We build gantry machining centres whose spindle is still loaded by hand. We want a carousel disc tool magazine that stands on the machine's table, so that the spindle can fetch its own tools without a changer arm.

1. Sixteen tools, tapers up. The spindle pushes its holder in sideways, lets go, rises 110 mm, and comes down on the next one.
2. Any station takes a tool of 8 kg with its holder, 100 mm across and 300 mm long below the gauge line. Loading may be one-sided.
3. The spindle has a size 40, 7:24 taper and no drive keys. Its collet grips a 12 mm knob over a 9.5 mm neck, shoulder 93.4 mm above the gauge line. Flange and V groove are as BT40.
4. Supply the holders too, for DIN 1835 B cutter shanks: two of 6 mm, nine of 10 mm, five of 16 mm.
5. Next station within 1.2 s, farthest within 10 s, turning either way.
6. When locked, a holder moves no more than 0.3 mm sideways each way. Loss of air or power must not free the disc.
7. Loading or unloading by hand takes no more than 150 N.
8. It swings within 850 mm with tools in, is at most 520 mm high, has a foot within 400 x 300 mm, and weighs at most 115 kg with empty holders. It must be liftable by crane.
9. The machine gives 220 V three-phase through reversing contactors, 24 V DC, and 6 bar air in 4 mm tube. No servo axis is free. The controller needs signals for home, at station, locked and released.
10. Chips and coolant splash are constant. The machine's enclosure guards people.
11. A damaged station can be changed without removing the disc.
12. 200 a year, at a middle price.
13. We have turning, milling, grinding, sheet-metal, welding, coating and assembly shops. Suppliers offer castings, forgings, mouldings, gears, springs, rubber parts, heat treatment, plating and electronics.

# The design

## What a one-sided load does

Sixteen tools weigh 128 kg. The worst tilt comes with eight neighbouring stations full and eight empty: 8 x 78 N at 325 mm radius, summed by angle, is 131 N m. Two 7208 angular contact bearings, back to back, take it. Their centres are 42 mm apart, and the 40 degree contact angle widens the effective base to 42 + 2 x 30 x tan 40 = 92 mm, so each sees about 1.4 kN from the tilt, against a static rating of over 20 kN.

The tools alone have an inertia of 128 x 0.325² = 13.5 kg m². With disc and grippers I take 18 kg m².

## Where the motor can stand

The spindle needs the space above the disc, and 300 mm tools need the space below it. I put the gauge line at 361 mm, so the longest tool ends 61 mm above the table.

The brake gear motor is 225 mm high. It stands beside the column, under the disc, with its cowl reaching 178 mm from the carousel's axis. At this disc height it sets the pitch circle. The finger tails reach 128 mm inward from a holder's axis. A 560 mm pitch circle would still keep tool centres 109 mm apart, but it would run the tails into the cowl. At 650 mm they pass at 197 mm radius, and centres are 127 mm apart.

## Choices weighed

| Question | Chosen | Rejected, and why |
|---|---|---|
| Motor's place | Beside the column | On top of the disc: 355 + 225 = 580 mm, over the 520 limit |
| Indexing | Geneva wheel, 16 slots, crank with two rollers | One roller: a full crank turn in 1.2 s asks 115 N m at the disc, against 69 N m here. Servo: no axis is free |
| Locating the disc | Sprung bolt in a wheel slot | Rollers alone: 0.1 mm at 120 mm radius is 0.27 mm at the holder; with 0.07 mm in the gripper that breaks the 0.3 limit |
| Disc stiffness | 6 mm plate under a spoked aluminium ring | 12 mm plate: about 16 kg more, where the ring adds about 3 kg |

## Half a turn, one station

With a 50:1 gearbox the crank would turn at 31 rpm, and 0.97 s of turning with two bolt strokes of 0.08 s would make 1.13 s, which leaves only 0.07 s for the motor's run-up and braking. At 40:1 it turns at 38.75 rpm, 232.5 degrees a second, so a half turn takes 0.77 s. It drives for 157.5 degrees and dwells for 22.5, when both rollers hold one tooth between them.

The disc's inertia asks up to 69 N m, and I allow 16 N m for friction. The crank feels most 30 degrees before mid-stroke, where the wheel runs at 0.187 of crank speed: 0.187 x (56.7 + 16) = 13.6 N m. The gearbox is rated 18, and this is 55 W of the motor's 150. All 85 N m on a 97 mm arm would load a roller with 0.88 kN; a CF8 follower bears 4.6 kN. The crank has its own double-row bearing, which keeps this force off the gear shaft. These sums leave out an emergency stop: what the brake asks of gearbox and rollers when it halts a full disc in mid-index must be worked out before release.

Two flags on the crank give the "at station" signal only inside the dwell, for 21 degrees. From its edge the motor runs on for 1.67 turns until the brake has stopped it, which is 15 degrees of the crank. A dog on the wheel gives home.

## A lock that needs air to open

The bolt's nose is 19.17 mm in a 19.2 mm slot. A spring pushes it in with 35 N, rising to 64 N withdrawn. A 16 mm cylinder at 6 bar gives 120 N, less its own return spring, so air opens the lock and loss of air shuts it. The spring makes a full stroke at every change, so it is shot-peened. Two reed switches report locked and released. By their signals the air throttles are set until a stroke takes 0.08 s each way.

With the bolt's play in its guide and its tilt, the wheel can move 0.044 mm at 118 mm radius, or 0.12 mm at the holder.

## Gripping a flange without drive slots

Two fingers on one pivot close in the V groove, pushed by a 170 N spring behind the pivot. Milled stops 0.04 mm from the closed fingers centre the holder. That gap, 50 mm from the pivot, leaves 0.07 mm each way at the holder, 85 mm out. A key enters a blind notch in the flange and fixes its angle; trim holes in the groove balance the notch.

The gripper hangs under the disc on one 8 mm pin. An 8 kg tool, 85 mm outboard, pries against a heel 22 mm inboard: 78 x 107 / 22 = 380 N in the pin. Its nut, at 20 N m, clamps with about 12 kN. One nut therefore frees a whole station.

The holders are side-lock types with reducing sleeves: the screw passes through the sleeve onto the cutter's flat.

## Keeping the drive dry

A welded cover encloses the Geneva drive. Its collar stands in a groove under the column's foot as a labyrinth. A separate rear cover lets the drive out, with sponge seals at its seams and round the motor. Two gutters in the base drain to the rear.

## Pieces, materials and processes

| Piece | Material | Process, and what it asks |
|---|---|---|
| Base | S235 | Milled; axle and post seats bored in one clamping |
| Axle, hub | C45 | Turned; bearing seats ground, with relief grooves |
| Geneva wheel | 42CrMo4 | Milled, nitrided; bore and slots ground together |
| Crank | 42CrMo4 | Turned; roller holes reamed from the bore |
| Lock bolt; guide | 16MnCr5; cast iron | Turned, hardened, ground; milled |
| Column | Ductile iron | Sand cast; core held at both ends |
| Tool disc | S355 | Laser-cut, stress-relieved, faced, then bored |
| Centre ring | Aluminium A356 | Sand cast, 2 degrees of draft |
| Fingers, gripper bases | 42CrMo4 | Investment cast, 3,200 of each a year; working faces milled |
| Rim guards | Aluminium A380 | Die cast, 1.5 degrees of draft; 3,200 a year carry the die |
| Holders, pull studs | 16MnCr5 | Turned, case-hardened, ground |
| Sleeves | 42CrMo4 | Turned, ground |
| Covers, terminal box | DC01 | Laser-cut, bent or rolled, welded, powder-coated |

Bought: gear motor, bearings, seals, cam followers, cylinder, solenoid valve, filter-regulator and air fittings, sensors, plugs, glands, terminal strip and fasteners.

## Order of assembly

1. Bolt axle, posts and brackets to the base. Build hub, bearings and wheel, and lower them on.
2. Fit the lock loosely, then the hand valve and the welded cover.
3. Slide motor, plate and crank in from the rear. Centre a tooth between the rollers, let the shot bolt line up its guide, and tighten it. Try all stations, then ream and dowel guide and base together.
4. Fit rear cover, air service, column and terminal box.
5. Fit the disc with ring and guards, then the cap.
6. Build each gripper round its holder at the bench, and hang it by its pin.

## Check against the brief

| Need | Verdict |
|---|---|
| 16 stations, 110 mm rise | Met; knobs end 100.4 mm above the gauge line |
| 100 x 300 mm tools | Met; 27 mm between neighbours, 61 mm above the table |
| 8 kg anywhere | Pin and bearings worked out above; droop at the rim to be tested |
| Spindle, knob, flange | Met: knob 12 mm, neck 9.5 mm, shoulder at 65.4 + 28 = 93.4 mm, flange 63 mm with the BT40 groove |
| Cutter shanks | Met: 2, 9 and 5 |
| 1.2 s and 10 s | Next station: 0.77 s of turning and two bolt strokes of 0.08 s make 0.93 s; whether the motor's run-up and braking fit into the 0.27 s left has to be tested. Farthest met: 6.4 s |
| 0.3 mm play | 0.12 + 0.07, about 0.2 mm from the fits; slot pitch errors come on top, to be tested |
| Loss of air or power | Met at a station by the sprung bolt, and during an index, for air and 24 V, by the spring-set motor brake. Open if the 220 V alone fails during an index: the 24 V still holds the brake off, and the disc is free until the controller drops the contactor, which it must do when no "at station" signal comes for 1.5 s. A voltage relay on the 220 V must cut the brake's 24 V at once; the buyer has to be asked for it |
| 150 N by hand | Estimated 85 N in, 130 N out; to be tested |
| Swing, height, foot | Met: 750, 461, 345 x 270 mm; the air filter's gauge stands about 50 mm out behind the foot, inside the ring of tools |
| 115 kg | Estimated 95 to 101 kg; to be weighed |
| Crane | Met; the boss on the axis takes an M12 eye bolt, which carries 340 kg straight up (DIN 580), against 101 kg |
| Supplies, signals | Met in voltage, air and signals; the buyer has yet to confirm 60 Hz, for which the motor is made, 1.1 A at 24 V and a free make contact on each contactor. The brake's coil takes 0.9 A of the machine's 24 V, besides 0.2 A for sensors and valve. A 220 V brake would need a fused relay that the brief doesn't offer, or a feed from the motor's phases, where the motor's own voltage would hold it off while it runs down. A make contact on each reversing contactor switches the coil, so its current breaks at once. It has to be tested that the crank stops in the dwell |
| Chips and splash | To be tested |
| Single station change | Met; one nut |
| Middle price | Not costed; shop hours and suppliers' prices are still to be added up |

Trade-offs I accept:

- The holders are special. A keyed BT40 spindle suits neither them nor the disc, whose top is only 6 mm below the gauge line.
- The disc's recess leaves the flange 0.5 mm a side on its way out, so the spindle must be aligned well.
- After a stop between stations the bolt only rests on a tooth, and the braked crank alone holds the disc.
- The lock guide is dowelled to its own base, so the two are not interchangeable.
- To take the motor out, the rear cover and three grippers must come off.

design.py (build123d, millimetres) builds the pieces and their assembly, and ends with product, the parts list, where each made piece names the folder of its shop programs. Its other words: bodies: what moves as one, the first standing still; joins: how the copies of a body hold; joints: a tree, each at 0 in the pose drawn; after: joints that move first; holds_by: the pair that keeps a setting, or hand, or load; stops: copies that meet at the end of a range; followers: pushed along until they touch; springs: their two ends; order: each copy with the way it comes from, and how far; show: about six seconds of the product at work; stands: false if it is held, hung or bolted down; mounted: what a wall, door or bench holds; comes_out: pulls right out; pushed: stays until it is moved on; part_of: the larger machine; carries: the load of its use; yearly: how many are made in a year; spec: the ratings, loads, sizes and flows of such a product; drives: what moves each axis; tools: tool points with their payload; harnesses: wires and cables with their ends, holds and runs, cut to length; tolerances: datums, sizes and fits that matter, by piece. Part 1 of 5:

FILE: design.py
"""Sixteen-station pedestal disc magazine for keyless size 40 tool holders, with Geneva drive and air-released lock."""
from math import acos, asin, atan2, cos, degrees, radians, sin, sqrt, tan

from build123d import *


# ---- Standard parts
PITCH = {2.5: 0.45, 3: 0.5, 4: 0.7, 5: 0.8, 6: 1, 8: 1.25, 10: 1.5, 12: 1.75, 16: 2}
CLEAR = {2.5: 2.9, 3: 3.4, 4: 4.5, 5: 5.5, 6: 6.6, 8: 9, 10: 11}
CAP_HEAD = {2.5: (4.5, 2), 3: (5.5, 2.5), 4: (7, 3), 5: (8.5, 4), 6: (10, 5), 8: (13, 6), 10: (16, 7)}  # head, key
BUTTON_HEAD = {3: (5.7, 2), 4: (7.6, 2.5), 5: (9.5, 3)}  # head, key
CLINCH_HOLE, STANDOFF_D, STANDOFF_H = 5.4, 4.2, 8
FINE = 1.5  # pitch of the large fine threads
SLIP, RUN = 0.02, 0.03  # play of spigots and of running fits, off the shaft
RELIEF_W, RELIEF_DEPTH, COVE = 2, 0.3, 1.5  # run-out at a ground shoulder; a round one in hardened pieces
LEAD_IN = 0.5  # chamfer of a fitting bore
EDGE = 0.5  # chamfer of a turned rim
EDGE_BREAK = 0.25  # of other cut edges that a hand meets

# ---- Base
BASE_LEFT, BASE_RIGHT, BASE_FRONT, BASE_BACK, BASE_CORNER = -140, 205, -133, 137, 10
FLOOR, PAD, STEP_X, BASE_EDGE = 20, 28, 140, 1
MOUNT_HOLES = [(x, y) for x in (-126, 195) for y in (-120, 123)]  # an M10 washer stays 2 clear of the cover
MOUNT_DOWELS = [(-132, 37), (192, -62)]
EARTH_HOLE = (-128, -64)
JACKS = [(-88, -120), (88, -120), (-88, 123)]  # the rear one
PAD_JACK, PAD_JACK_L = (194, 95), 30  # a fourth, which lifts the drive's corner
JACK_ROOM, JACK_TRAVEL = 17, 3  # under each jack screw's head
SUNK_D, SUNK = 15, 9  # seats of the screws that come from below
SUMP_W, SUMP_CORNER = 80, 11  # the floor runs on inside the cabinet
GUTTERS, GUTTER_FROM, GUTTER_W, GUTTER_DEPTH = [0, 105], 75, 10, 3  # they drain drum and cabinet to the rear

# ---- Axle and hub
AXLE_SPIGOT, AXLE_BOTTOM, AXLE_FLANGE, AXLE_FLANGE_TOP, AXLE_SCREW_R = 50, 12, 110, 32, 44
BEARING_BORE, BEARING_OD, BEARING_W, BEARING_BALL = 40, 80, 18, 11.88  # 7208
LOWER_SEAT, UPPER_SEAT, INNER_ABUTMENT, OUTER_ABUTMENT = 64, 88, 5, 4
JOURNAL, HUB_BORE = BEARING_BORE + 0.01, BEARING_OD - 0.03  # k5; N7, as the outer rings turn
SEAL_D, SEAL_W, SEAL_Z = 60, 8, 35.5
LOCK_NUT_H, LOCK_NUT_SCREW_Z, CENTRE_HOLE, PLUG_THREAD_L = 14, 8, 6, 8
AXLE_SHOULDER, NUT_SEAT = LOWER_SEAT - BEARING_W, UPPER_SEAT + BEARING_W
AXLE_TOP, AXLE_SEAT_L = NUT_SEAT + LOCK_NUT_H + 3, FLOOR - AXLE_BOTTOM + 0.5
HUB_BOTTOM, HUB_TOP, HUB_SPIGOT, HUB_WAIST = 35, 123, 96, 98
HUB_FLANGE, HUB_TOP_D, HUB_FLANGE_T = 140, 120, 14
WHEEL_DOWEL, FOOT_DOWEL, HEAD_DOWEL = 30, 210, 30  # bearings of the dowels that time the disc to the wheel
DOWEL_POSITION, SPIGOT_POSITION = 0.02, 0.03  # zones of the foot's dowel hole and spigot, in column and hub
GREASE_R, GREASE_ANGLE, GREASE_WAY = 50, 270, 3  # from the nipple in the column's foot, through both bearings, and out past the seal's lip
BEARING_CAP_D, BEARING_CAP_W, BEARING_CAP_Z = 70, 10, 2

# ---- Geneva drive
STATIONS = 16
STEP = 360 / STATIONS
CENTRES, DRIVE_ANGLE, CRANK_SPEED = 120, 45, 232.5  # degrees a second
ROLLERS = [0, 180]  # half a turn a station; in the dwell both rollers hold one tooth between them
CRANK_R = CENTRES * sin(radians(STEP / 2))
DRIVE_X, DRIVE_Y = CENTRES * cos(radians(DRIVE_ANGLE)), CENTRES * sin(radians(DRIVE_ANGLE))
WHEEL_R, WHEEL_Z, WHEEL_T, WHEEL_SCREW_R = 122, 46, 12, 58
ROLLER_D, ROLLER_W, ROLLER_GAP = 19, 11, 0.6  # CF8: it bears 4600 N, and a full disc of 18 kg m2 asks 650
ROLLER_STUD, ROLLER_STUD_L, ROLLER_THREAD_L, ROLLER_WASHER_T = 8, 20, 10, 1.6
SLOT_END = CENTRES - CRANK_R - 1
SLOT_W, SLOT_MOUTH = ROLLER_D + 0.2, CENTRES * cos(radians(STEP / 2))  # the rollers leave the wheel 0.1 each way, so that the bolt alone locates it
TOOTH_R = CRANK_R - SLOT_W / 2
CRANK_Z, CRANK_T, CRANK_D, CRANK_HUB_D, CRANK_H = 59, 9, 63, 29, 46
CRANK_SET_Z, CRANK_SETS, CRANK_SET_L = 18, [215, 280], 6
CRANK_BEARING_BORE, CRANK_BEARING_OD, CRANK_BEARING_W, CRANK_BEARING_LANDS = 25, 52, 20.6, (33, 45)  # 3205: it keeps the roller's force off the gear shaft
CRANK_JOURNAL = CRANK_BEARING_BORE + 0.01  # k5
DOG_R, DOG_D, DOG_H, DOG_STUD, DOG_SLOT = 95, 12, 17, 10, 2
FLAG_R, FLAG_FROM, FLAG_T, FLAG_CORNER = 34.5, 16, 10, 1  # only the flags come within the count sensor's 4 mm, not the rollers' nuts
FLAG_W, FLAG_SCREWS = 10, [(20.5, 0), (27.5, 0)]  # COUNT is on for 21 of the dwell's 22.5 degrees; the brake stops the crank 15 degrees after its edge
SENSOR_GAP, SENSOR_L, SENSOR_H, SENSOR_HOLE = 2.25, 45, 15, 12.5
HOME_NOSE, COUNT_NOSE = 21, 14.5  # how far each sensor stands out of its bracket
BRACKET_L, BRACKET_W, BRACKET_H, BRACKET_SCREWS = 20, 30, 26, [(14, -7), (14, 7)]
BRACKET_SHIFT = 2.5  # each way in its slots: it times COUNT to the dwell by 4 degrees
PLATE_Z, PLATE_T, PLATE_CORNER, PLATE_THREAD_L = 88, 22, 9, 9
PLATE_OUTLINE = [(35, 131), (35, 109), (51, 98), (51, 40), (70, 13), (102, 13), (124, 36), (177, 36), (177, 131)]
HOUSING_D, HOUSING_H, HOUSING_LIP, SPIGOT_RING_H = 64, 6, 46, 5
HOUSING_L = CRANK_BEARING_W + SPIGOT_RING_H + 0.1
POSTS, POST_D, POST_SPIGOT, POST_SPIGOT_L, POST_THREAD_L = [(49, 122), (165, 122), (165, 48)], 16, 12, 3, 20
POST_SEAT_L = POST_SPIGOT_L + 0.5
MOTOR_W, MOTOR_OFFSET, MOTOR_PCD, MOTOR_BOSS, MOTOR_H = 90, 18, 104, 34, 225
MOTOR_Z = PLATE_Z + PLATE_T
CRANK_SHOULDER = MOTOR_Z - HOUSING_L - CRANK_Z
SHAFT_D, SHAFT_L, SHAFT_INSIDE = 15, 38, 40
KEYWAY_DEPTH, KEY_W, KEY_L, KEY_SUNK, KEY_Z = 2.3, 5, 25, 3, 89.5  # DIN 6885 key
GEAR_HEAD_H, MOTOR_FLANGE_H, MOTOR_CORNER, COWL_Z, MOTOR_BOSS_H, MOTOR_THREAD_L = 65, 9, 8, 160, 4, 16
LEAD_BOX_W, LEAD_BOX_Z, LEAD_BOX_H, LEAD_BOX_WALL, MOTOR_LEADS = 28, 74, 48, 6, (108, 88)

# ---- Lock
LOCK_ANGLE = DRIVE_ANGLE - 2.5 * STEP
LOCK_STROKE, BOLT_D, BOLT_Z = 15, 20, WHEEL_Z + WHEEL_T / 2  # between stations the bolt can only rest on a tooth's land
BOLT_TIP = WHEEL_R + 1 - LOCK_STROKE  # shot, its nose bears on 8 mm of the slot's parallel flank: 500 N/mm2 at 60 N m
BOLT_LEAD, BOLT_LEAD_L, BOLT_NOSE_L, BOLT_L, BOLT_BORE, BOLT_FLOOR = 0.4, 1.5, 20, 33.5, 15, 14
BOLT_STEM, BOLT_THREAD_L, BOLT_SPIGOT, BOLT_SPIGOT_L, BOLT_PRESS = 10, 14, 8, 13, 0.025
WIPER_D, WIPER_W = 27, 4
GUIDE_IN, GUIDE_L, GUIDE_W, GUIDE_WALL, GUIDE_VENT = WHEEL_R + 2, 35, 34, 10, 3
GUIDE_CAP_H, GUIDE_CAP_T, GUIDE_CAP_SPIGOT, GUIDE_CAP_CORNER = 28, 3, 2, 3
GUIDE_CAP_SCREWS, GUIDE_CAP_THREAD_L = [(11, 10), (-11, -10)], 9
GUIDE_BORE_L = GUIDE_L - GUIDE_CAP_SPIGOT
LOCK_SPRING_D, LOCK_SPRING_WIRE, LOCK_SPRING_COILS, LOCK_SPRING_FREE = 14.5, 1.4, 9, 53  # 35 N locked, and 64 N against the cylinder's 105
LOCK_SPRING_L = GUIDE_IN + GUIDE_BORE_L - BOLT_TIP - BOLT_FLOOR
GUIDE_SCREWS, GUIDE_DOWELS, GUIDE_THREAD_L, GUIDE_DOWEL_L = [(9, -7), (27, 7)], [(9, 10), (27, -10)], 16, 12
CYL_W, CYL_L, CYL_Z, CYL_HOLES, CYL_ROD, CYL_OUT, CYL_PORT = 29, 35 + LOCK_STROKE, 83, 18, 8, 4.5, 6
CYL_FACE = GUIDE_IN + GUIDE_L - GUIDE_WALL
GUIDE_SADDLE, GUIDE_TOP, ROD_HOLE, CYL_SUNK_D, CYL_SUNK = CYL_Z - CYL_W / 2 - 0.5, CYL_Z + CYL_W / 2 + 1, 12, 8, 4.5
LINK_R, LINK_T, LINK_W, LINK_BOSS_D, LINK_SINK = GUIDE_IN + GUIDE_L + GUIDE_CAP_T + 1, 5, 14, 10, 9
LINK_SPAN, LINK_BOSS_H, BOLT_STEM_L = CYL_Z - BOLT_Z, LINK_R - CYL_FACE - CYL_OUT, LINK_R - BOLT_TIP - BOLT_FLOOR

# ---- Column, disc and cap
FIRST_STATION = -95
COLUMN_D, COLUMN_BORE, FOOT_D, FOOT_T, FOOT_SCREW_R = 80, 64, 138, 8, 54
HEAD_D, HEAD_T, HEAD_SPIGOT, HEAD_SCREW_R = 140, 14, 50, 58
FOOT_SPIGOT_L, COLUMN_FILLET, COLUMN_EDGE = 4, 3, 1
FOOT_SPIGOT = HUB_BORE - 0.05  # its play takes up the scatter of the dowel's place
LABYRINTH_W, LABYRINTH_H = 6, 5  # a groove under the foot, in which the cover's collar stands
BOSS_D, BOSS_FLATS, BOSS_FLATS_H, BOSS_THREAD, BOSS_THREAD_L, EYE_THREAD_L = 38, 32, 10, 30, 18, 24
DISC_R, DISC_T, DISC_Z, DISC_BEVEL, PITCH_R = 354, 6, 349, 2, 325
DISC_TOP, COLUMN_H = DISC_Z + DISC_T, DISC_Z - HUB_TOP
ON_STATIONS = [STEP * k for k in range(STATIONS)]
BETWEEN_STATIONS = [a + STEP / 2 for a in ON_STATIONS]
RECESS_D, RECESS_MOUTH = 68, 64
RECESS_CORNER = 1  # chamfer where a recess meets the rim
WELL_D, WELL_DEPTH = 26, 4
MARK_R, MARK_ANGLE, MARK_D, MARK_DEPTH = 278, 4 * STEP, 20, 0.5
RING_D, RING_BORE, RING_H, RING_SCREW_R, CAP_T = 382, 340, 27, 180, 3
RING_SCREWS = [STEP / 2 + 45 * k for k in range(8)]  # one at the end of each spoke
SPOKE_W, SPOKE_FILLET, RING_HUB_D, RING_HUB_BORE, RING_SUNK, RING_DRAFT = 10, 8, 142, 90, 10, 2
CAP_SCREWS = [45 * k for k in range(8)] + [3 * STEP]  # the odd one lets the cap on one way only
RING_THREAD_L, CAP_THREAD_L, CAP_HOLE, CAP_SINK = 13, 11, 5, 9
CAP_D, CAP_EYE = 377, 14
BOSS_H = RING_H - 0.5
GUARD_R, GUARD_H, GUARD_W, GUARD_DRAFT = 345, 16, 40, 1.5
APRON_X, APRON_T, GUARD_BOSS_D, GUARD_BOSS_H, GUARD_RIB_W, GUARD_RIB_L = -6.5, 3, 9, 17.5, 6.5, 6
GUARD_PEG, GUARD_PEG_D, GUARD_PEG_HOLE, GUARD_PEG_DEPTH, GUARD_THREAD_L = 18, 3, 3.2, 3, 11.5
GUSSET_L, GUSSET_T = 22, 3.5

# ---- Holder, from its gauge line. Special tooling: taper, V flange and stud seat have the sizes of MAS 403, but it has no drive slots and a 12 mm knob.
# The host needs a spindle without drive keys and a drawbar collet for that knob; a keyed BT40 spindle suits neither holders nor disc.
GAUGE_Z, GAUGE_D, TAPER_L, TAPER_EDGE = 361, 44.45, 65.4, 0.4
TAPER_TIP_D = GAUGE_D - TAPER_L * 7 / 24
FLANGE_D, FLANGE_BACK, FLANGE_FRONT, FLANGE_EDGE = 63, 2, 27, 1.5
NOSE_COLLAR_D, NOSE_COLLAR_H, NOSE_ROOT = 50, 6, 1.5
GROOVE_AT, GROOVE_ROOT, GROOVE_W = 16.6, 53, 10
NOTCH_W, NOTCH_FLOOR, NOTCH_TOP, NOTCH_END, NOTCH_CORNER = 16.1, 25, 8, 21, 3  # width and round end of a BT40 drive slot
TRIM_D, TRIM_ANGLES = 5, [(-90,), (-54, -18, 18, 54), (90,)]
STUD_CONE_H, COLLAR_D, COLLAR_H, COLLAR_FLATS, STUD_BOSS_D, STUD_BOSS_H = 4, 23, 9, 19, 16.5, 13
STUD_H, KNOB_D, KNOB_H, KNOB_RING, KNOB_RING_W, NECK_D, NECK_ROOT = 35, 12, 7, 5, 1, 9.5, 1
STUD_PILOT, STUD_PILOT_L, STUD_L, STUD_SEAT_L, STUD_COVE, STUD_LAND, STUD_RELIEF = 17, 8, 25, 30, 1, 5, 3
KNOB_HOLE, KNOB_HOLE_L = 4, 3
SLEEVE_COLLAR_H = 4.5
SHANKS = {6: (6, 1.8, 18), 10: (8, 3.4, 20), 16: (8, 6.2, 24)}  # cutters to DIN 1835 B: side screw, the flat from the axis, its middle from the shank's end
SLEEVES = {  # shank, length, bore, collar, and the side screw's window from the collar
    "12x36": (12, 36, 6, 18, 19), "16x32": (16, 32, 10, 25, 19), "25x52": (25, 52, 16, 32, 19), "25x30": (25, 30, 16, 32, 19), "16x36": (16, 36, 10, 25, 23)}
SLEEVE_SCREWS, SLEEVE_SCREW_L = {"25x52": [45]}, 10  # a second screw holds the long sleeve's tail
SLEEVE_FLAT, SLEEVE_FLAT_W, WINDOW_PLAY = 1, 10, 0.5
NOSES = {  # diameter, length, sleeve, the side screw's length and its bearing
    "35x48": (35, 48, "16x32", 16, 180), "46x60": (46, 60, "25x52", 16, 8), "46x58": (46, 58, "25x52", 16, 55), "40x46": (40, 46, "16x32", 20, 20),
    "36x41": (36, 41, "16x36", 16, -10), "45x40": (45, 40, "25x30", 16, 270), "27x60": (27, 60, "12x36", 12, 180)}
SOCKET_L = {size: max(length, window + SHANKS[hole][2]) + 1 for size, (_, length, hole, _, window) in SLEEVES.items()}
TRIM_DEPTHS = {  # they balance each holder, with its sleeve and screws, within 5 g mm
    "35x48": (2, 13, 2), "46x60": (3, 9.5, 2), "46x58": (11, 11.5, 2), "40x46": (2, 18, 4), "36x41": (2, 15.5, 2), "45x40": (2, 14.5, 4), "27x60": (2, 14.5, 2)}
TOOLS = [  # station by station
    "35x48", "46x60", "46x58", "40x46", "27x60", "36x41", "45x40", "35x48", "40x46", "36x41", "45x40", "35x48", "36x41", "27x60", "45x40", "36x41"]

# ---- Gripper, from its pivot
PIVOT_R, PIVOT_PIN, PIVOT_BUSH = 240, 8, 12
PIN_HEAD, PIN_HEAD_H, PIN_THREAD_L, PIN_NECK, PIN_WAIST = 20, 2.5, 14, 1, 6.4  # its nut takes 20 N m: 390 N/mm2 in the waist, 200 of shear in the head
PIN_KEY, PIN_KEY_L, PIN_KEY_HOLE, PIN_KEY_HOLE_L = 4, 3.5, 4.1, 4.5
REACH = PITCH_R - PIVOT_R
FINGER_T, FINGER_PLAY, FINGER_HUB, FINGER_LAP = 16, 0.1, 11, 13.2
FINGER_Z = DISC_Z - FINGER_PLAY - FINGER_T
FINGER_SHUT, FINGER_OPEN = -0.05, 3.2  # closed on a holder, the fingers all but touch their stops, which centre it
RIB_R, RIB_FROM, RIB_SPAN, RIB_NOSE, RIB_NOSE_SPAN = 27, 70, 80, 7, 170
JAW_R, JAW_BACK, JAW_FROM, JAW_TIP, ARM_BACK, ARM_NECK = FLANGE_D / 2 + 0.5, 38.5, REACH - 15, REACH + 24.5, 21, 26
SKIRT_X, SKIRT_T, SKIRT_END = REACH + 6, 3, 47.5
CAST_R, ROOT_R = 1, 0.5  # corners as cast, and as a bull-nose cutter leaves them
TAIL_EDGE, SPRING_X, SPRING_L, SPRING_D, SPRING_WIRE = 6, -34, 30, 15, 2.5
SPRING_FREE, SPRING_COILS = 35, 6  # 170 N as fitted: a holder goes in with 85 N and out with 130; an index asks 10 N of an 8 kg tool
SPRING_SEAT_W, SPRING_PEG_D, SPRING_PEG_H = 18, 9, 3
SEAT_T, SEAT_W, SEAT_END, SEAT_BLOCK_L, HEEL_X, HEEL_L = 6, 28, 50, 19, -22, 7
STOP_EDGE = SEAT_W / 2 - SEAT_END * sin(radians(FINGER_SHUT))
SEAT_PEG, SEAT_PEG_D, SEAT_PEG_H = 41, 8, 3
SEAT_TAIL, SEAT_CORNER, WING_L, WING_SPAN = -24, 3, 33, 44
TOOL_KEY_W, TOOL_KEY_GAP, TOOL_KEY_Z, TOOL_KEY_LEAD = NOTCH_W - 0.2, 0.5, 3, 3
KEY_FOOT_T, KEY_FOOT_DROP, KEY_FOOT_CORNER = 7, 6, 1.5
KEY_SLOT_W, KEY_SLOT_DEPTH, KEY_SCREW_SUNK_D, KEY_SCREW_SUNK, KEY_THREAD_L = 18, 4, 8, 4.2, 10
TOOL_KEY_L = REACH - NOTCH_FLOOR - 0.2 - SEAT_END + KEY_SLOT_DEPTH
SEAT_Z = FINGER_Z - FINGER_PLAY
SEAT_H = DISC_Z - SEAT_Z
KEY_GAUGE, KEY_FOOT_TOP = GAUGE_Z - SEAT_Z - TOOL_KEY_Z, SEAT_H - TOOL_KEY_Z - FINGER_PLAY  # heights above the key's screw
PIN_GRIP = DISC_T - WELL_DEPTH + SEAT_H + SEAT_T

# ---- Cover
SHEET = 2
DRUM_R, COVER_TOP, COVER_EDGE = 126, 122, 1.5
UPSTAND_R, UPSTAND_H = (HUB_TOP_D + LABYRINTH_W - SHEET) / 2, 4.5  # the collar keeps what lies on the cover from the hub
SEAM_GAP, SPONGE_T, MOTOR_SEAL_H, SEAM_SEAL_LEG, SEAM_SEAL_GRIP = 2, 3, 5, 1.8, 4  # sponge seals the gaps round motor and drive cover, squeezed by a third
WALL_TOP = COVER_TOP - SHEET
CABINET_FRONT, CABINET_RIGHT = -82, 183
CABINET_BACK, CABINET_LEFT = 135, 30
DRUM_FROM, DRUM_TO = degrees(acos((CABINET_LEFT + SHEET + SEAM_SEAL_LEG) / DRUM_R)), 361 + degrees(asin((CABINET_FRONT + SHEET) / DRUM_R))
COVER_SCREW_Z, DRUM_SCREWS = 37, [-89, 186, 100]
ANGLE_L, ANGLE_W, ANGLE_H, ANGLE_T, ANGLE_SCREW = 24, 14, 23, 4, 17
CABINET_SCREWS = [(CABINET_RIGHT, 26, 0), (CABINET_RIGHT, 72, 0), (75, CABINET_BACK, 90)]
SEAM_RIGHT = (CABINET_RIGHT - SHEET / 2, DRIVE_Y - MOTOR_W / 2 - SEAM_GAP)  # where the drive cover begins beside the motor
SEAM_LEFT, SEAM_SLANT = (CABINET_LEFT + SHEET / 2, sqrt(DRUM_R ** 2 - (CABINET_LEFT + SHEET / 2) ** 2)), -25  # it leaves the plate's screw free
NIPPLE, NIPPLE_HOLE = (-106, 5), 6.2
PIPE_W, PIPE_T, PIPE_L, PIPE_BORE_L, PIPE_THREAD_L = 20, 12, WALL_TOP - WHEEL_Z - WHEEL_T - 2, 38, 8
NOZZLE_OFFSET, NOZZLE_BORE = 7, 3  # at every station the outlet stands over a slot's flank
CABLE_WAY, CABLE_WAY_CORNER = (58, 78), 8
STAY, STAY_HEX, STAY_H, STAY_STUD, STAY_TIES = (20, 84), 10, 90, 11, (79, 61)
HATCH_Y, HATCH_Z, HATCH_W, HATCH_H, HATCH_LAP, HATCH_SILL, HATCH_CORNER, PANEL_CORNER = -28, 71, 70, 66, 14, 8, 6, 5
HATCH_SCREWS = [(u * (HATCH_W + HATCH_LAP) / 2, v * (HATCH_H - HATCH_SILL) / 2) for u in (-1, 1) for v in (-1, 1)]
INLET_X, INLET_NOTCH, SUPPLY_NOTCH = 135, 18, 12

# ---- Terminal box
SUPPORT_X, SUPPORT_Y, SUPPORT_W, SUPPORT_L, SUPPORT_H = 133.5, -18, 89, 108, 18
BAR, BAR_L, BAR_SCREWS = 10, 96, [-36, 0, 36]
SILL, SILL_L = 6, SUPPORT_W - 2 * SHEET - 2 * BAR  # with the bars they make a closed kerb round the cable way
BOX_X, BOX_FRONT, BOX_W, BOX_H, BOX_L, BOX_T = 135, -102, 88, 73, 134, 1.5
BOX_Z = COVER_TOP + SUPPORT_H
FRAME_T, FRAME_W, FRAME_GUSSET = 3, 6, 5.5
GASKET_T, SHIM_T, LID_SHIM, ACCESS_SHIM = 1.5, 1, 6, 8  # the lids close on shim rings, and squeeze the foam by a third
LID_SCREWS = [(u * (BOX_W / 2 - 5), v * (BOX_H / 2 - 5)) for u in (-1, 1) for v in (-1, 1)]
GLANDS, GLAND_Z, GLAND_L, GLAND_HOLE = [102, 121], 12, 22, 12.3  # M12 glands
PLUG_X, PLUGS, PLUG_HOLE, CONTACT_R = 29, [22, 52], 16.3, 2.7  # M16 panel threads
CARRIER_W, CARRIER_T, CARRIER_FROM, CARRIER_TO, CARRIER_CORNER, DUCT_D = 72, 2.5, 6, 126, 3, 31
CARRIER_SCREWS = [(x, y) for x in (-27, 27) for y in (52, 120)]
DUCT, STRIP, EARTH_STUD = (-6, 63), (0, 100), (22, 72)
ENTRY_THREAD, ENTRY_THREAD_L, ENTRY_HOLE, ENTRY_NUT, ENTRY_NUT_H = 20, 9, 20.2, 26, 6  # an M20 gland in the floor seals the five signal leads
ENTRY_HEX, ENTRY_HEX_H, ENTRY_H, ENTRY_BORE, ENTRY_RING, ENTRY_SEAL, ENTRY_SEAL_H, LANE_R = 25, 6.5, 27, 14, 1, 17, 16, 4.2
ACCESS_Y, ACCESS_W, ACCESS_L, ACCESS_CORNER, ACCESS_LAP = 98, 58, 56, 4, 6  # over the terminals and the earth stud
ACCESS_SCREWS = [(s * (ACCESS_W / 2 + ACCESS_LAP), 0) for s in (-1, 1)]
MAT_W, MAT_L, MAT_T, MAT_NOTCH = CARRIER_W, 44, 1, 14  # keeps stray strands off the earthed plate
BOARD_Y, BOARD_W, BOARD_L, BOARD_T, BOARD_CORNER, BOARD_HOLE = 27, 68, 40, 1.6, 2, 3.2
BOARD_HOLES = [(u * (BOARD_W / 2 - 4), v * (BOARD_L / 2 - 4)) for u in (-1, 1) for v in (-1, 1)]
LEAD_D, MOTOR_CABLES, JACKET_END = 2.9, (6.4, 5.6), 12
STRIP_POLES, STRIP_PITCH, STRIP_W, STRIP_WIRE_Z = 5, 8, 16.5, 3.4
STRIP_SCREWS = [(STRIP[0], STRIP[1] + s * 1.5 * STRIP_PITCH) for s in (-1, 1)]

# ---- Air
TAP_X, TAP_Y, TAP_TURN = 122, -113, -8  # silencer and flow control pass behind the jack screw's key
TAP_W, TAP_FRONT, TAP_BACK, TAP_FOOT_H, TAP_BLOCK_H = 29, 15, 22, 9, 11
TAP_CORNER, TAP_FOOT_CORNER = 1.5, 7
TAP_Z = FLOOR + TAP_FOOT_H
TAP_SCREWS = [(-9, 16), (9, 16)]
TAP_PORT, TAP_OUTLET, TAP_SPIGOT, TAP_BORE, TAP_NECK = 6.5, 23, 14, 6, 14
PORT_THREAD_L, PASSAGE, TAP_SINK = 6, 2, 9
STOP_POCKET, STOP_HUB, STOP_DEPTH, STOP_PIN, STOP_PRESS = 11.5, 8, 8, 2.5, 0.02
DETENT_L, DETENT_BALL, DETENT_STROKE, DETENT_GAP, DIMPLE_DEPTH = 14, 3.5, 1, 0.2, 0.4  # with the seals it holds the lever with 150 N mm
DETENT_SEAT = TAP_BORE / 2 + sqrt(DETENT_BALL ** 2 - STOP_PIN ** 2) / 2 + 0.01
DETENT_PRESSED = DETENT_SEAT - TAP_BORE / 2 - DETENT_GAP - DETENT_BALL / 2 + DETENT_STROKE
BARREL_D, BARREL_H, BARREL_THREAD, BARREL_HEX, BARREL_HEX_H, TAP_NECK_H = 12, 71, 7, 18, 7.5, 18
BARREL_CLEAR, BARREL_CLEAR_L = 6.8, 40  # the stem runs free above its seal, and its O-ring passes unsqueezed
SEAL_LEAD = 15  # lead-in to ISO 3601-2, its edges polished round, which closes the O-ring to the bore
SEAL_LEAD_L = (BARREL_CLEAR - TAP_BORE) / 2 / tan(radians(SEAL_LEAD))
TAP_GLAND_H, TAP_GLAND_HEX, TAP_GLAND_BORE, TAP_GLAND_THREAD_L, TAP_GLAND_DEPTH = 13, 13, 7.7, BARREL_THREAD + 1.5, BARREL_THREAD + 3.1
STEM_END, STEM_FLATS, STEM_FLAT_Z, STEM_FLAT_L, RING_GROOVE_W, CROSS_PIN = -7.5, 4.4, TAP_PORT - 2, 8, 2, 2
BARREL_GROOVE_D, STEM_GROOVE_D = 8.4, 3.7  # for O-rings 5.5 x 1.5 and 3.5 x 1.5
STEM_GALLERY_D, STEM_COLLAR_D, STEM_COLLAR_H = 4, 8.8, 3
STEM_NECK_D, LEVER_D, BARREL_PRESS, LEVER_PRESS, PLUG_PLAY = 7.5, 4, 0.05, 0.025, 0.01
KNUCKLE_D, KNUCKLE_H, KNUCKLE_BORE, KNUCKLE_EDGE = 9, 12, 5, 2
BARREL_RING, STEM_RING, STEM_STOP, KNUCKLE_Z, KNUCKLE_PIN = 2.5, 32, -TAP_FOOT_H / 2, 99, 2.5
LEVER_LEAN, LEVER_L, LEVER_ROOT, LEVER_BALL, LEVER_SEAT_L, LEVER_LEAD = 33, 31, (1.5, 0, 10), 7, 4, 0.3
VALVE_PLATE_X, VALVE_PLATE_Z, VALVE_PLATE_W, VALVE_PLATE_T, VALVE_PLATE_CORNER = 135, 76, 66, 4, 6
VALVE_PLATE_SCREWS = [(-27, 27), (27, -15)]
VALVE_SCREWS = [(17, -7, 21.5), (-10, -5, 12.5)]  # across, up, depth of the valve there
VALVE_OUTLET, VALVE_BOTTOM, VALVE_BOSS_D, COIL_CAP, COIL_CAP_D = (3.5, 17, 17), -12, 13, (-25, 17, 15), 12
VALVE_INLET, COIL_LEAD = (10, 6), (-16, 6)  # both on the valve's back
VALVE_WAYS = [(VALVE_INLET, 13), (COIL_LEAD, 10)]  # their holes in the plate; those in the wall behind it are 2 wider
GROMMET_AT, GROMMET_HOLE, GROMMET_D, GROMMET_LIP = (-11, 38), 6, 9, 1.5  # where the air link enters the cabinet
INDICATOR_H, INDICATOR_HEX, INDICATOR_HEX_H, TEE_H, TEE_LEFT, TEE_RIGHT = 35.5, 10, 5, 9, 16, 4.5
ELBOW_H, ELBOW_REACH, ELBOW_D, FITTING_D, TUBE_D, TUBE_IN = 12, 18.5, 10.5, 9.8, 4, 15
SWIVEL_H, SWIVEL_BEND, SWIVEL_TURN = 8, 45, 23
TIE_MOUNTS, TIE_MOUNT_H, TIE_MOUNT_SEAT = [(148, 78), (171, -12)], 7, 2
THROTTLE_AT, THROTTLE_RISE, THROTTLE_THREAD_L, FITTING_H, BULKHEAD_L = 22, 6, 4.5, 16.7, 17

# ---- Filter-regulator on the cabinet's back, from its ports' axis
REGULATOR_X, REGULATOR_Z, REGULATOR_OFF, REGULATOR_W, REGULATOR_H = 65, 85, 25, 25, 22
BONNET_Z, BONNET_THREAD, BONNET_L, BONNET_NUT_H, SETTER_D, SETTER_H = 17, 18, 9, 5, 17, 22
SETTER_THREAD, SETTER_THREAD_L = 6, 10
BOWL_D, BOWL_L, BOWL_THREAD, BOWL_THREAD_L, DRAIN_D, DRAIN_L = 22, 38, 18, 5, 8, 11
ELEMENT_D, ELEMENT_L, ELEMENT_THREAD = 12, 14, 8
DIAL_D, DIAL_FROM, DIAL_TO, DIAL_SUNK = 26, 5, 17, 2
SHELF_W, SHELF_L, SHELF_H, SHELF_CORNER, SHELF_HOLE, SHELF_SCREWS = 40, 38, 17, 4, 18.5, [(-14, 11), (14, 11)]

UP, DOWN = (Align.CENTER, Align.CENTER, Align.MIN), (Align.CENTER, Align.CENTER, Align.MAX)
X, Y, Z = Vector(1, 0, 0), Vector(0, 1, 0), Vector(0, 0, 1)


# ---- Helpers
def facing(point, way, x_dir=None):
    """A place whose z points along way."""
    return Plane(origin=point, z_dir=way, x_dir=x_dir).location


def circle(r, z, angles=range(0, 360, 60), way=Z):
    return [Rot(0, 0, a) * facing((r, 0, z), way) for a in angles]


def level(points, z, way=Z):
    return [facing((x, y, z), way) for x, y in points]


def half_section(*points, plane=Plane.XZ):
    with BuildSketch(plane) as section:
        Polygon(*points, align=None)
    return section.sketch


def folded(plane, t, *corners):
    """Section of sheet t thick along its mid-line, bent to an inside radius of t."""
    with BuildSketch(plane) as section:
        with BuildLine():
            FilletPolyline(*corners, radius=1.5 * t)
        trace(line_width=t)
    return section.sketch


def hexagon(across, z=0):
    with BuildSketch(Plane.XY.offset(z)) as section:
        RegularPolygon(across / 2, 6, major_radius=False)
    return section.sketch


def bore(d, depth):
    Cylinder(d / 2, depth, align=DOWN, mode=Mode.SUBTRACT)


def drill(d, depth):
    """A blind hole that ends in the drill's point."""
    tool = half_section((0, 0), (0, -depth - d / 2 / tan(radians(59))), (d / 2, -depth), (d / 2, 0))
    add(Solid.revolve(tool.face(), 360, Axis.Z), mode=Mode.SUBTRACT)


def tap(d, depth, pitch=None):
    pitch = pitch or PITCH[d]
    bore(d, depth)
    drill(round(d - pitch + 0.01, 1), depth + 3 * pitch)


def countersink(d):
    Cone(0, d / 2, d / 2, align=DOWN, mode=Mode.SUBTRACT)


def fitting_bore(d, depth):
    bore(d, depth)
    Cone(d / 2 - LEAD_IN, d / 2 + LEAD_IN, 2 * LEAD_IN, align=DOWN, mode=Mode.SUBTRACT)


def recess(inner, outer, low, high):
    """A square groove about z."""
    add(Solid.revolve(half_section((inner, low), (outer, low), (outer, high), (inner, high)).face(), 360, Axis.Z), mode=Mode.SUBTRACT)


def cove(r, z, width):
    """A half-round groove about z, from a shoulder at this height upward."""
    with Locations((0, 0, z + width / 2)):
        Torus(r, width / 2, mode=Mode.SUBTRACT)


def spanner_flats(across, depth):
    with GridLocations(2 * across, 1, 2, 1):
        Box(across, across, depth, align=DOWN, mode=Mode.SUBTRACT)


def rims(builder, *diameters):
    """The circular edges of these diameters."""
    return [e for e in builder.edges().filter_by(GeomType.CIRCLE) if any(abs(2 * e.radius - d) < 0.001 for d in diameters)]


def inside_corners(part):
    """The sharp edges at which two faces form a hollow."""
    sides = {}
    for face in part.faces():
        for edge in face.edges():
            sides.setdefault(edge, []).append(face.normal_at(edge @ 0.5))
    return ShapeList(edge for edge, (a, *b) in sides.items() if b and a.dot(b[0]) < 0.99 and part.is_inside(edge @ 0.5 + (a - b[0]) * 0.01))


def threaded_end(d, pitch, shoulder, tip):
    """Outline of an outside thread from its shoulder to the axis: relief, run-in, crest and chamfer."""
    depth, s = round(0.7 * pitch, 1), 1 if tip > shoulder else -1
    root, relief = d / 2 - depth, shoulder + s * max(1.5 * pitch, 2)
    return (root, shoulder), (root, relief), (d / 2, relief + s * depth), (d / 2, tip - s * depth), (root, tip), (0, tip)


# ---- Places
CAROUSEL = Rot(0, 0, FIRST_STATION)
STATION = [CAROUSEL * Rot(0, 0, STEP * k) for k in range(STATIONS)]
PIVOT = [s * Pos(PIVOT_R, 0, 0) for s in STATION]
KEY_SEAT = facing((SEAT_END - KEY_SLOT_DEPTH, 0, TOOL_KEY_Z), X, Y)
TOOL_KEY = [p * Pos(0, 0, SEAT_Z) * KEY_SEAT for p in PIVOT]
HOLDER = [s * Pos(PITCH_R, 0, GAUGE_Z) for s in STATION]
NOSE = [h * Pos(0, 0, -FLANGE_FRONT) * Rot(0, 0, NOSES[size][-1]) for h, size in zip(HOLDER, TOOLS)]
GUARD = [s * Rot(0, 0, STEP / 2) * Pos(GUARD_R, 0, DISC_Z) for s in STATION]
GREASE = CAROUSEL * Rot(0, 0, GREASE_ANGLE)
HUB_PORT = GREASE * facing((HUB_TOP_D / 2, 0, NUT_SEAT + LOCK_NUT_SCREW_Z), X)
DRIVE = Pos(DRIVE_X, DRIVE_Y, 0)
CRANK = DRIVE * Rot(0, 0, DRIVE_ANGLE + 90)
FLAG_TURNS = [Rot(0, 0, a - 180 - DRIVE_ANGLE) for a in ROLLERS]
FLAGS = [CRANK * turn * Pos(0, 0, CRANK_Z + CRANK_T) for turn in FLAG_TURNS]
HOME = Rot(0, 0, DRIVE_ANGLE - STEP)
SENSOR_BRACKET = [HOME * Pos(DOG_R + DOG_D / 2 + SENSOR_GAP + HOME_NOSE, 0, FLOOR),
                  CRANK * FLAG_TURNS[0] * Pos(FLAG_R + SENSOR_GAP + COUNT_NOSE, 0, PLATE_Z) * Rot(180, 0, 0)]
LOCK = Rot(0, 0, LOCK_ANGLE)
GUIDE = LOCK * Pos(GUIDE_IN, 0, 0)
VENT = facing((GUIDE_BORE_L - GUIDE_VENT / 2, GUIDE_W / 2, BOLT_Z), Y)
GUIDE_MOUTH = facing((GUIDE_L, 0, BOLT_Z), X, Y)
WIPER_SEAT = facing((0, 0, BOLT_Z), -X, Y)
LOCK_SPRING = LOCK * facing((BOLT_TIP + BOLT_FLOOR, 0, BOLT_Z), X)
CYLINDER = LOCK * facing((CYL_FACE - CYL_L, 0, CYL_Z), X, -Y)
REEDS = [CYLINDER * facing((s * CYL_W / 2, 0, (CYL_L - s * LOCK_STROKE) / 2), X * s, Z) for s in (-1, 1)]  # one at each end of the stroke
COVER_FIXING = [*circle(DRUM_R, 0, DRUM_SCREWS), *[Pos(x, y, 0) * Rot(0, 0, a) for x, y, a in CABINET_SCREWS]]
COVER_ANGLE = [f * Pos(-SHEET - 0.2 * (k < len(DRUM_SCREWS)), 0, FLOOR) for k, f in enumerate(COVER_FIXING)]
NOZZLE_WAY = Vector(0, NOZZLE_OFFSET, PIPE_BORE_L - PIPE_L)
NOZZLE = facing((0, NOZZLE_OFFSET, -PIPE_L), NOZZLE_WAY) * Pos(0, 0, 1)
HATCH = facing((CABINET_RIGHT, HATCH_Y, HATCH_Z), X, Y)
SUPPORT = Pos(SUPPORT_X, SUPPORT_Y, COVER_TOP)
SUPPORT_SCREWS = [facing((s * SUPPORT_W / 2, y, BAR / 2), X * s) for s in (-1, 1) for y in BAR_SCREWS]
BOX = Pos(BOX_X, BOX_FRONT, BOX_Z)
MOUTH = BOX * facing((0, 0, BOX_H / 2), -Y, X)
ACCESS = Pos(0, ACCESS_Y, BOX_H)
CARRIER = BOX * Pos(0, 0, BOX_T)
ENTRY = CARRIER * Pos(DUCT)
LANES = PolarLocations(LANE_R, 5, 90).local_locations
TERMINALS = CARRIER * Pos(*STRIP, CARRIER_T + MAT_T)
BOARD = CARRIER * Pos(0, BOARD_Y, STANDOFF_H)
GLAND = [facing((-BOX_W / 2, y, GLAND_Z), -X, Y) for y in GLANDS]
PLUG = [facing((PLUG_X, BOX_L, z), Y, Z) for z in PLUGS]
INLET_BRACKET = Pos(INLET_X, CABINET_BACK - SHEET - 0.5, FLOOR) * Rot(0, 0, -90)
BULKHEAD = INLET_BRACKET * facing((0, 0, SENSOR_H), -X, Y)
REGULATOR = Pos(REGULATOR_X, CABINET_BACK + REGULATOR_OFF, REGULATOR_Z)
REGULATOR_IN, REGULATOR_OUT, REGULATOR_DIAL = circle(REGULATOR_W / 2, 0, [180, 0, 90], X)
SETTER, BOWL, ELEMENT = (Pos(0, 0, z) for z in (BONNET_Z + BONNET_L, -REGULATOR_H / 2, -REGULATOR_H / 2 - BOWL_THREAD_L))
SHELF = Pos(REGULATOR_X, CABINET_BACK, REGULATOR_Z + BONNET_Z)
SHELF_FIXING = [facing((x, 0, z), Y) for x, z in SHELF_SCREWS]
TAP = Pos(TAP_X, TAP_Y, TAP_Z) * Rot(0, 0, TAP_TURN)
TAP_SUPPLY, TAP_EXHAUST = facing((0, TAP_BACK, TAP_PORT), Y, X), facing((-TAP_W / 2, 0, TAP_PORT), -X, Y)
TAP_DELIVERY = facing((-TAP_NECK / 2, 0, TAP_OUTLET), -X, Z)
DETENT, DETENT_PORT = facing((0, TAP_BORE / 2 + DETENT_GAP, STEM_STOP), -Y), facing((0, TAP_BACK + 1, STEM_STOP), Y)
LEVER = Pos(LEVER_ROOT) * Rot(0, LEVER_LEAN, 0)
MOUNT_MOUTHS = [Pos(x, y, PAD if x > STEP_X else FLOOR) for x, y in MOUNT_HOLES]
BASE_SCREWS = [*circle(AXLE_SCREW_R, 0, way=-Z), *level(POSTS, 0, -Z), *[GUIDE * p for p in level(GUIDE_SCREWS, 0, -Z)]]
BASE_THREADS = [  # size, depth, places
    (5, 10, [a * Pos(-ANGLE_SCREW, 0, 0) for a in COVER_ANGLE]),
    (4, 12, [b * p for b in (SENSOR_BRACKET[0], INLET_BRACKET) for p in level(BRACKET_SCREWS, 0)] + [TAP * p for p in level(TAP_SCREWS, -TAP_FOOT_H)]),
    (3, 9, level(TIE_MOUNTS, FLOOR))]
MOTOR_THREADS = [Pos(MOTOR_OFFSET, 0, 0) * p for p in circle(MOTOR_PCD / 2, 0, range(45, 360, 90), -Z)]
MOTOR_HOLES = [DRIVE * p for p in MOTOR_THREADS]
MOTOR_SEAT = DRIVE * Pos(0, 0, MOTOR_Z)
LEAD_ENTRY = [facing((MOTOR_OFFSET - MOTOR_W / 2, (MOTOR_W - LEAD_BOX_W) / 2, z), -X, Y) for z in MOTOR_LEADS]
PLATE_THREADS = [Pos(0, 0, -PLATE_Z) * SENSOR_BRACKET[1] * p for p in level(BRACKET_SCREWS, 0)]
VALVE_PLATE = facing((VALVE_PLATE_X, CABINET_FRONT, VALVE_PLATE_Z), -Y, X)
VALVE = VALVE_PLATE * Pos(0, 0, VALVE_PLATE_T)
RISER = Pos((VALVE * Pos(VALVE_OUTLET)).position)
TEE = RISER * Pos(0, 0, INDICATOR_H)
VALVE_FEED, VALVE_LEAD = level([VALVE_INLET, COIL_LEAD], 0, -Z)
GROMMET = VALVE_PLATE * Pos(GROMMET_AT)
THROTTLE_PORT = facing((THROTTLE_RISE, 0, THROTTLE_AT), X, -Z)
SWIVEL = TAP * TAP_DELIVERY * THROTTLE_PORT * Rot(0, 0, SWIVEL_TURN)
SWIVEL_MOUTH = Pos(0, 0, SWIVEL_H) * Rot(0, SWIVEL_BEND, 0) * Pos(0, 0, ELBOW_REACH)
ELBOW_MOUTH = facing((ELBOW_REACH, 0, ELBOW_H), X)
ELBOW = [TEE * facing((TEE_RIGHT, 0, TEE_H / 2), X, Y), CYLINDER * facing((0, -CYL_W / 2, CYL_PORT), -Y, Z)]


# ---- Base and bearing unit
def make_base():
    with BuildPart() as base:
        with BuildSketch():
            with Locations(((BASE_LEFT + BASE_RIGHT) / 2, (BASE_FRONT + BASE_BACK) / 2)):
                RectangleRounded(BASE_RIGHT - BASE_LEFT, BASE_BACK - BASE_FRONT, BASE_CORNER)
        extrude(amount=PAD)
        step = half_section((BASE_LEFT, FLOOR), (STEP_X, FLOOR), (STEP_X + PAD - FLOOR, PAD), (BASE_LEFT, PAD))
        extrude(step, amount=BASE_BACK, both=True, mode=Mode.SUBTRACT)
        across = base.edges().filter_by(Axis.Y).filter_by_position(Axis.X, STEP_X - 1, BASE_RIGHT - 1)
        chamfer(base.edges().filter_by_position(Axis.Z, FLOOR - 1, PAD + 1) - across, BASE_EDGE)
        with BuildSketch(Plane.XY.offset(FLOOR)), Locations(*[(x, BASE_BACK) for x in GUTTERS]):
            SlotCenterToCenter(2 * (BASE_BACK - GUTTER_FROM), GUTTER_W, rotation=90)
        extrude(amount=-GUTTER_DEPTH, mode=Mode.SUBTRACT)
        with BuildSketch(Plane.XY.offset(FLOOR)):
            with Locations((CABINET_RIGHT - SHEET, CABINET_FRONT + SHEET)):
                RectangleRounded(SUMP_W, CABINET_BACK - CABINET_FRONT - 2 * SHEET, SUMP_CORNER, align=(Align.MAX, Align.MIN))
        extrude(amount=PAD, mode=Mode.SUBTRACT)
        with Locations(*MOUNT_MOUTHS):
            fitting_bore(CLEAR[10], PAD)
        for places, d in ((MOUNT_DOWELS, 8), ([*JACKS, PAD_JACK], 10), ([EARTH_HOLE], 6)):
            with Locations(*level(places, PAD)):
                bore(d, PAD)
        with Locations(*level(JACKS, FLOOR)):
            bore(JACK_ROOM, JACK_TRAVEL)
        with Locations((0, 0, FLOOR)):
            fitting_bore(AXLE_SPIGOT, AXLE_SEAT_L)
        with Locations(*level(POSTS, FLOOR)):
            fitting_bore(POST_SPIGOT, POST_SEAT_L)
        with Locations(*BASE_SCREWS):
            bore(CLEAR[8], FLOOR)
            bore(SUNK_D, SUNK)
        with Locations(*[GUIDE * p for p in level(GUIDE_DOWELS, FLOOR)]):
            bore(6, FLOOR)
        for d, depth, places in BASE_THREADS:
            with Locations(*places):
                tap(d, depth)
    return base.part


def make_axle():
    r, spigot, flange, land = JOURNAL / 2, (AXLE_SPIGOT - SLIP) / 2, AXLE_FLANGE / 2, SEAL_D / 2
    with BuildPart() as axle:
        revolve(half_section(
            (0, AXLE_BOTTOM), (spigot - 1, AXLE_BOTTOM), (spigot, AXLE_BOTTOM + 1), (spigot, FLOOR), (flange, FLOOR), (flange, AXLE_FLANGE_TOP),
            (land, AXLE_FLANGE_TOP), (land, AXLE_SHOULDER - 3.5), (land - 1, AXLE_SHOULDER - 1), (r + INNER_ABUTMENT, AXLE_SHOULDER - 1), (r + INNER_ABUTMENT, AXLE_SHOULDER),
            (r, AXLE_SHOULDER), (r, NUT_SEAT - 3), (r - 0.4, NUT_SEAT - 2), *threaded_end(BEARING_BORE, FINE, NUT_SEAT - 2, AXLE_TOP)), Axis.Z)
        chamfer(rims(axle, AXLE_FLANGE), EDGE)
        for seat, z in ((r, AXLE_SHOULDER), (land, AXLE_FLANGE_TOP)):
            recess(seat - RELIEF_DEPTH, seat, z, z + RELIEF_W)
        with Locations(Pos(0, 0, AXLE_TOP), facing((0, 0, AXLE_BOTTOM), -Z)):  # it is ground between these centres
            Cone(0, CENTRE_HOLE / 2, CENTRE_HOLE / 2 / tan(radians(30)), align=DOWN, mode=Mode.SUBTRACT)
        with Locations(*circle(AXLE_SCREW_R, AXLE_FLANGE_TOP)):
            bore(8, AXLE_FLANGE_TOP - FLOOR)
    return axle.part

def make_hub():
    seat, r, spigot, waist = WHEEL_Z + WHEEL_T, HUB_BORE / 2, (HUB_SPIGOT - SLIP) / 2, HUB_WAIST / 2
    with BuildPart() as hub:
        revolve(half_section(
            (r + LEAD_IN, HUB_BOTTOM), (spigot - 1, HUB_BOTTOM), (spigot, HUB_BOTTOM + 1), (spigot, seat), (HUB_FLANGE / 2, seat), (HUB_FLANGE / 2, seat + HUB_FLANGE_T),
            (waist, seat + HUB_FLANGE_T), (waist, HUB_TOP - HUB_FLANGE_T), (HUB_TOP_D / 2, HUB_TOP - HUB_FLANGE_T), (HUB_TOP_D / 2, HUB_TOP), (r + LEAD_IN, HUB_TOP),
            (r, HUB_TOP - 1), (r, UPPER_SEAT), (r - OUTER_ABUTMENT, UPPER_SEAT), (r - OUTER_ABUTMENT, LOWER_SEAT), (r, LOWER_SEAT), (r, HUB_BOTTOM + 1)), Axis.Z)
        chamfer(rims(hub, HUB_FLANGE, HUB_TOP_D), EDGE)
        recess(spigot - RELIEF_DEPTH, spigot, seat - RELIEF_W, seat)
        for z in (LOWER_SEAT - RELIEF_W, UPPER_SEAT):
            recess(r, r + RELIEF_DEPTH, z, z + RELIEF_W)
        with Locations(*circle(WHEEL_SCREW_R, seat, [*range(0, 360, 60), WHEEL_DOWEL], -Z)):
            bore(8, HUB_FLANGE_T)
        with Locations(*[CAROUSEL * p for p in circle(FOOT_SCREW_R, HUB_TOP, [*range(0, 360, 60), FOOT_DOWEL])]):
            bore(6, HUB_FLANGE_T)
        with Locations(HUB_PORT):  # a key reaches the lock nut's screws through it, one by one as the hub is turned; plugged, it leads the grease in
            bore(6, PLUG_THREAD_L)
            bore(6 - PITCH[6], HUB_TOP_D / 2)
        with Locations(GREASE * Pos(GREASE_R, 0, HUB_TOP)):
            bore(GREASE_WAY, HUB_TOP - HUB_PORT.position.Z)
    return hub.part


def make_sleeve(inner, outer, length, edge=0):
    with BuildPart() as sleeve:
        Cylinder(outer / 2, length, align=UP)
        Cylinder(inner / 2, length, align=UP, mode=Mode.SUBTRACT)
        if edge:
            chamfer(rims(sleeve, inner, outer), edge)
    return sleeve.part


def make_bearing_spacer():
    return make_sleeve(BEARING_BORE + 0.2, BEARING_BORE + 2 * INNER_ABUTMENT, UPPER_SEAT - LOWER_SEAT, EDGE)


# ---- Geneva drive
def make_geneva_wheel():
    """Beyond the slots each tooth's flanks are arcs about the crank's axis, on which the rollers run in the dwell."""
    with BuildSketch() as mouths:
        with PolarLocations(SLOT_MOUTH, STATIONS, DRIVE_ANGLE + STEP / 2):
            Rectangle(TOOTH_R, SLOT_W + TOOTH_R, align=(Align.MIN, Align.CENTER))
        with PolarLocations(CENTRES, STATIONS, DRIVE_ANGLE):
            Circle(TOOTH_R, mode=Mode.SUBTRACT)
    with BuildPart() as wheel:
        with BuildSketch():
            Circle(WHEEL_R)
            Circle(HUB_SPIGOT / 2, mode=Mode.SUBTRACT)
            with PolarLocations(CENTRES, STATIONS, DRIVE_ANGLE + STEP / 2):
                SlotCenterToCenter(2 * (CENTRES - SLOT_END), SLOT_W, mode=Mode.SUBTRACT)
            add(mouths.sketch, mode=Mode.SUBTRACT)
        extrude(amount=WHEEL_T)
        chamfer(rims(wheel, HUB_SPIGOT), 1)
        with Locations(*circle(WHEEL_SCREW_R, WHEEL_T)):
            bore(CLEAR[8], WHEEL_T)
        with Locations(*circle(WHEEL_SCREW_R, WHEEL_T, [WHEEL_DOWEL])):
            bore(8, WHEEL_T)
        with Locations(HOME * Pos(DOG_R, 0, WHEEL_T)):
            bore(6, WHEEL_T)
    return wheel.part


def make_home_dog():
    with BuildPart() as dog:
        revolve(half_section((0, -DOG_H), (DOG_D / 2, -DOG_H), (DOG_D / 2, 0), *threaded_end(6, PITCH[6], 0, DOG_STUD)), Axis.Z)
        chamfer(rims(dog, DOG_D), EDGE)
        with Locations((0, 0, -DOG_H)):
            Box(DOG_SLOT, DOG_D, DOG_SLOT, align=UP, mode=Mode.SUBTRACT)
    return dog.part


def make_crank():
    with BuildPart() as crank:
        Cylinder(CRANK_D / 2, CRANK_T, align=UP)
        Cylinder(CRANK_HUB_D / 2, CRANK_SHOULDER, align=UP)
        fillet(inside_corners(crank.part), ROOT_R)
        Cylinder(CRANK_JOURNAL / 2, CRANK_H, align=UP)
        chamfer([*rims(crank, CRANK_D), crank.edges().sort_by(Axis.Z)[-1]], EDGE)
        cove(CRANK_JOURNAL / 2, CRANK_SHOULDER, COVE)
        with BuildSketch():
            Circle(SHAFT_D / 2)
            RectangleRounded(SHAFT_D / 2 + KEYWAY_DEPTH, KEY_W, ROOT_R, align=(Align.MIN, Align.CENTER))
        extrude(amount=CRANK_H, mode=Mode.SUBTRACT)
        with Locations(*circle(CRANK_R, CRANK_T, ROLLERS)):
            bore(ROLLER_STUD, CRANK_T)
        with Locations(*circle(CRANK_HUB_D / 2, CRANK_SET_Z, CRANK_SETS, X)):
            bore(6, CRANK_HUB_D / 2)
        with Locations(*FLAG_TURNS), Locations(*level(FLAG_SCREWS, CRANK_T)):
            bore(3, CRANK_T)
    return crank.part


def make_count_flag():
    with BuildPart() as flag:
        with BuildSketch() as bar:
            with Locations((FLAG_FROM, 0)):
                Rectangle(FLAG_R, FLAG_W, align=(Align.MIN, Align.CENTER))
            Circle(FLAG_R, mode=Mode.INTERSECT)
            fillet([v for v in bar.vertices() if abs(v.Y) > 0.001], FLAG_CORNER)
        extrude(amount=FLAG_T)
        with Locations(*level(FLAG_SCREWS, FLAG_T)):
            bore(CLEAR[3], FLAG_T)
    return flag.part
